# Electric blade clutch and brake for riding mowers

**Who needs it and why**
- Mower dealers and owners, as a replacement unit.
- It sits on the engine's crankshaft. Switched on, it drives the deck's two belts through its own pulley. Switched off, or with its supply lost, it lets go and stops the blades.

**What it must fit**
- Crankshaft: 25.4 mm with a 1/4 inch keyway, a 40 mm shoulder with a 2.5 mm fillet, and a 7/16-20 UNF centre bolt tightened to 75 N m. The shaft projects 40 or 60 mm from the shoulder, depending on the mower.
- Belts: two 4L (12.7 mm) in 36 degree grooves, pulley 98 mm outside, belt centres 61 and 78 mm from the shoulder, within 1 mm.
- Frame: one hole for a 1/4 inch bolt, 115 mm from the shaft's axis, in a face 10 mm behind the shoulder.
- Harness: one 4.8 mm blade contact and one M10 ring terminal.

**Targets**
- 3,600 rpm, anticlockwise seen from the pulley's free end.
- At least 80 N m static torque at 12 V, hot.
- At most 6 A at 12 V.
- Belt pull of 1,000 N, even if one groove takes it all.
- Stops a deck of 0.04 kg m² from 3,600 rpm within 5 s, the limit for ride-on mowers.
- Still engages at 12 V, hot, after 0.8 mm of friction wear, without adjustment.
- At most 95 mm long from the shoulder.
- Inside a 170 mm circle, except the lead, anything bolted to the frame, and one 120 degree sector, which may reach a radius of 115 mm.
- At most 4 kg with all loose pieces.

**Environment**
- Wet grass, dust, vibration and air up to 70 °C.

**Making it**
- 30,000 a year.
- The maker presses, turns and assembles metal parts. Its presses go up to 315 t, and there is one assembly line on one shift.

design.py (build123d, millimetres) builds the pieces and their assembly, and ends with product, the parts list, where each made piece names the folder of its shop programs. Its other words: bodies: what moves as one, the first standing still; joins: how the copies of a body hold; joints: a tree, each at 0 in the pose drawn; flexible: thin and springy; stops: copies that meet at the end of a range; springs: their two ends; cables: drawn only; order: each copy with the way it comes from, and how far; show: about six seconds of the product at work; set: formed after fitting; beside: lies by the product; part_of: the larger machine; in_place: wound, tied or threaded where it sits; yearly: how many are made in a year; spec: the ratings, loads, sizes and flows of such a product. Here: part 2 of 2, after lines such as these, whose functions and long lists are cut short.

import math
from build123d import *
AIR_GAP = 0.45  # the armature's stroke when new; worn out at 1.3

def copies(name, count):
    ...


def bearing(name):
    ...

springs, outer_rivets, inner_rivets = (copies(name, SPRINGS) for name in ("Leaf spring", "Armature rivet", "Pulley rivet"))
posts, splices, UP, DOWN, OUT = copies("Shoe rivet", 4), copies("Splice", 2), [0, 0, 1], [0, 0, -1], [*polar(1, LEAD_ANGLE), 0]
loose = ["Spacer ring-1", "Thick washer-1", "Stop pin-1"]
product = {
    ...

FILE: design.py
    "order": [
        {"put": ["Field shell-1"]},
        {"put": ["Grommet-1"], "from": OUT, "travel": 20},
        {"group": "coil", "steps": [{"put": ["Bobbin-1"]}, {"put": ["Winding-1"], "in_place": "wound"}]},
        {"put": ["@coil"], "from": UP, "travel": 40},
        {"put": splices, "from": UP, "travel": 30},  # the wires are threaded in, crimped to the winding's ends above the shell, and drawn back
        {"put": ["Inner pole-1"], "from": UP, "travel": 40},
        {"put": ["Potting-1"], "in_place": "poured"},
        {"put": bearing("Bearing"), "from": UP, "travel": 40},
        {"put": ["Circlip-1"], "from": UP, "travel": 30},
        {"group": "input", "steps": [{"put": ["Hub-1"]}, {"put": ["Rotor-1"], "from": UP, "travel": 55}, {"put": ["Hub circlip-1"], "from": UP, "travel": 40}]},
        {"put": ["Shim-1"], "from": UP, "travel": 30},  # picked by gauging from flange to inner race, and from the hub's shoulder to the rotor's face
        {"put": ["@input"], "from": UP, "travel": 70},
        {"group": "output", "steps": [
            {"put": ["Sheave-1"]},
            {"put": springs, "from": DOWN, "travel": 15},
            {"put": inner_rivets, "from": DOWN, "travel": 15},
            {"put": ["Armature-1"], "from": DOWN, "travel": 20},
            {"put": outer_rivets, "from": UP, "travel": 50},
            {"put": ["Bearing cup-1"], "from": UP, "travel": 50},
            {"put": bearing("Pulley bearing"), "from": UP, "travel": 40}]},
        {"put": ["@output"], "from": UP, "travel": 180},
        {"put": copies("Shoe spacer", 4), "from": UP, "travel": 20},
        {"put": copies("Magnet holder", 2), "from": UP, "travel": 20},
        {"put": copies("Magnet", 2), "from": UP, "travel": 35},
        {"put": copies("Brake shoe", 2), "from": UP, "travel": 50},
        {"put": posts, "from": UP, "travel": 50},  # once riveted, one pulse magnetises both magnets, from opposite poles on the two shoes and a yoke under the flange
        {"put": ["D-spacer-1"], "from": UP, "travel": 260},
        {"put": ["Plug-1", "Plug blade-1"], "from": [0, -1, 0], "travel": 20},  # the blade is crimped on the black wire
        {"put": ["Ring terminal-1"], "from": UP, "travel": 10},  # crimped on the red wire, which alone holds it
        {"put": loose, "from": [0, -1, 0], "travel": 50},
    ],
    "spec": {"volts": 12, "watts": 59, "grams": 4600, "loads": [{"on": "Sheave-1", "newtons": 1000, "way": [0, 1, 0]}, {"joint": "engine", "newton_metres": 80}]},

    "show": [
        {"move": {"engine": 360, "slip": -360}, "seconds": 1.5, "steady": True},  # the engine idles, the brake holds the pulley
        {"move": {"engine": 432, "slip": -420, "engage": AIR_GAP}, "seconds": 0.3, "steady": True},
        {"move": {"engine": 1080}, "seconds": 2.7, "steady": True},  # engaged
        {"move": {"engine": 1200, "slip": -480, "engage": 0}, "seconds": 0.5, "steady": True},
        {"move": {"engine": 1440, "slip": -720}, "seconds": 1, "steady": True},  # braked
    ],
}
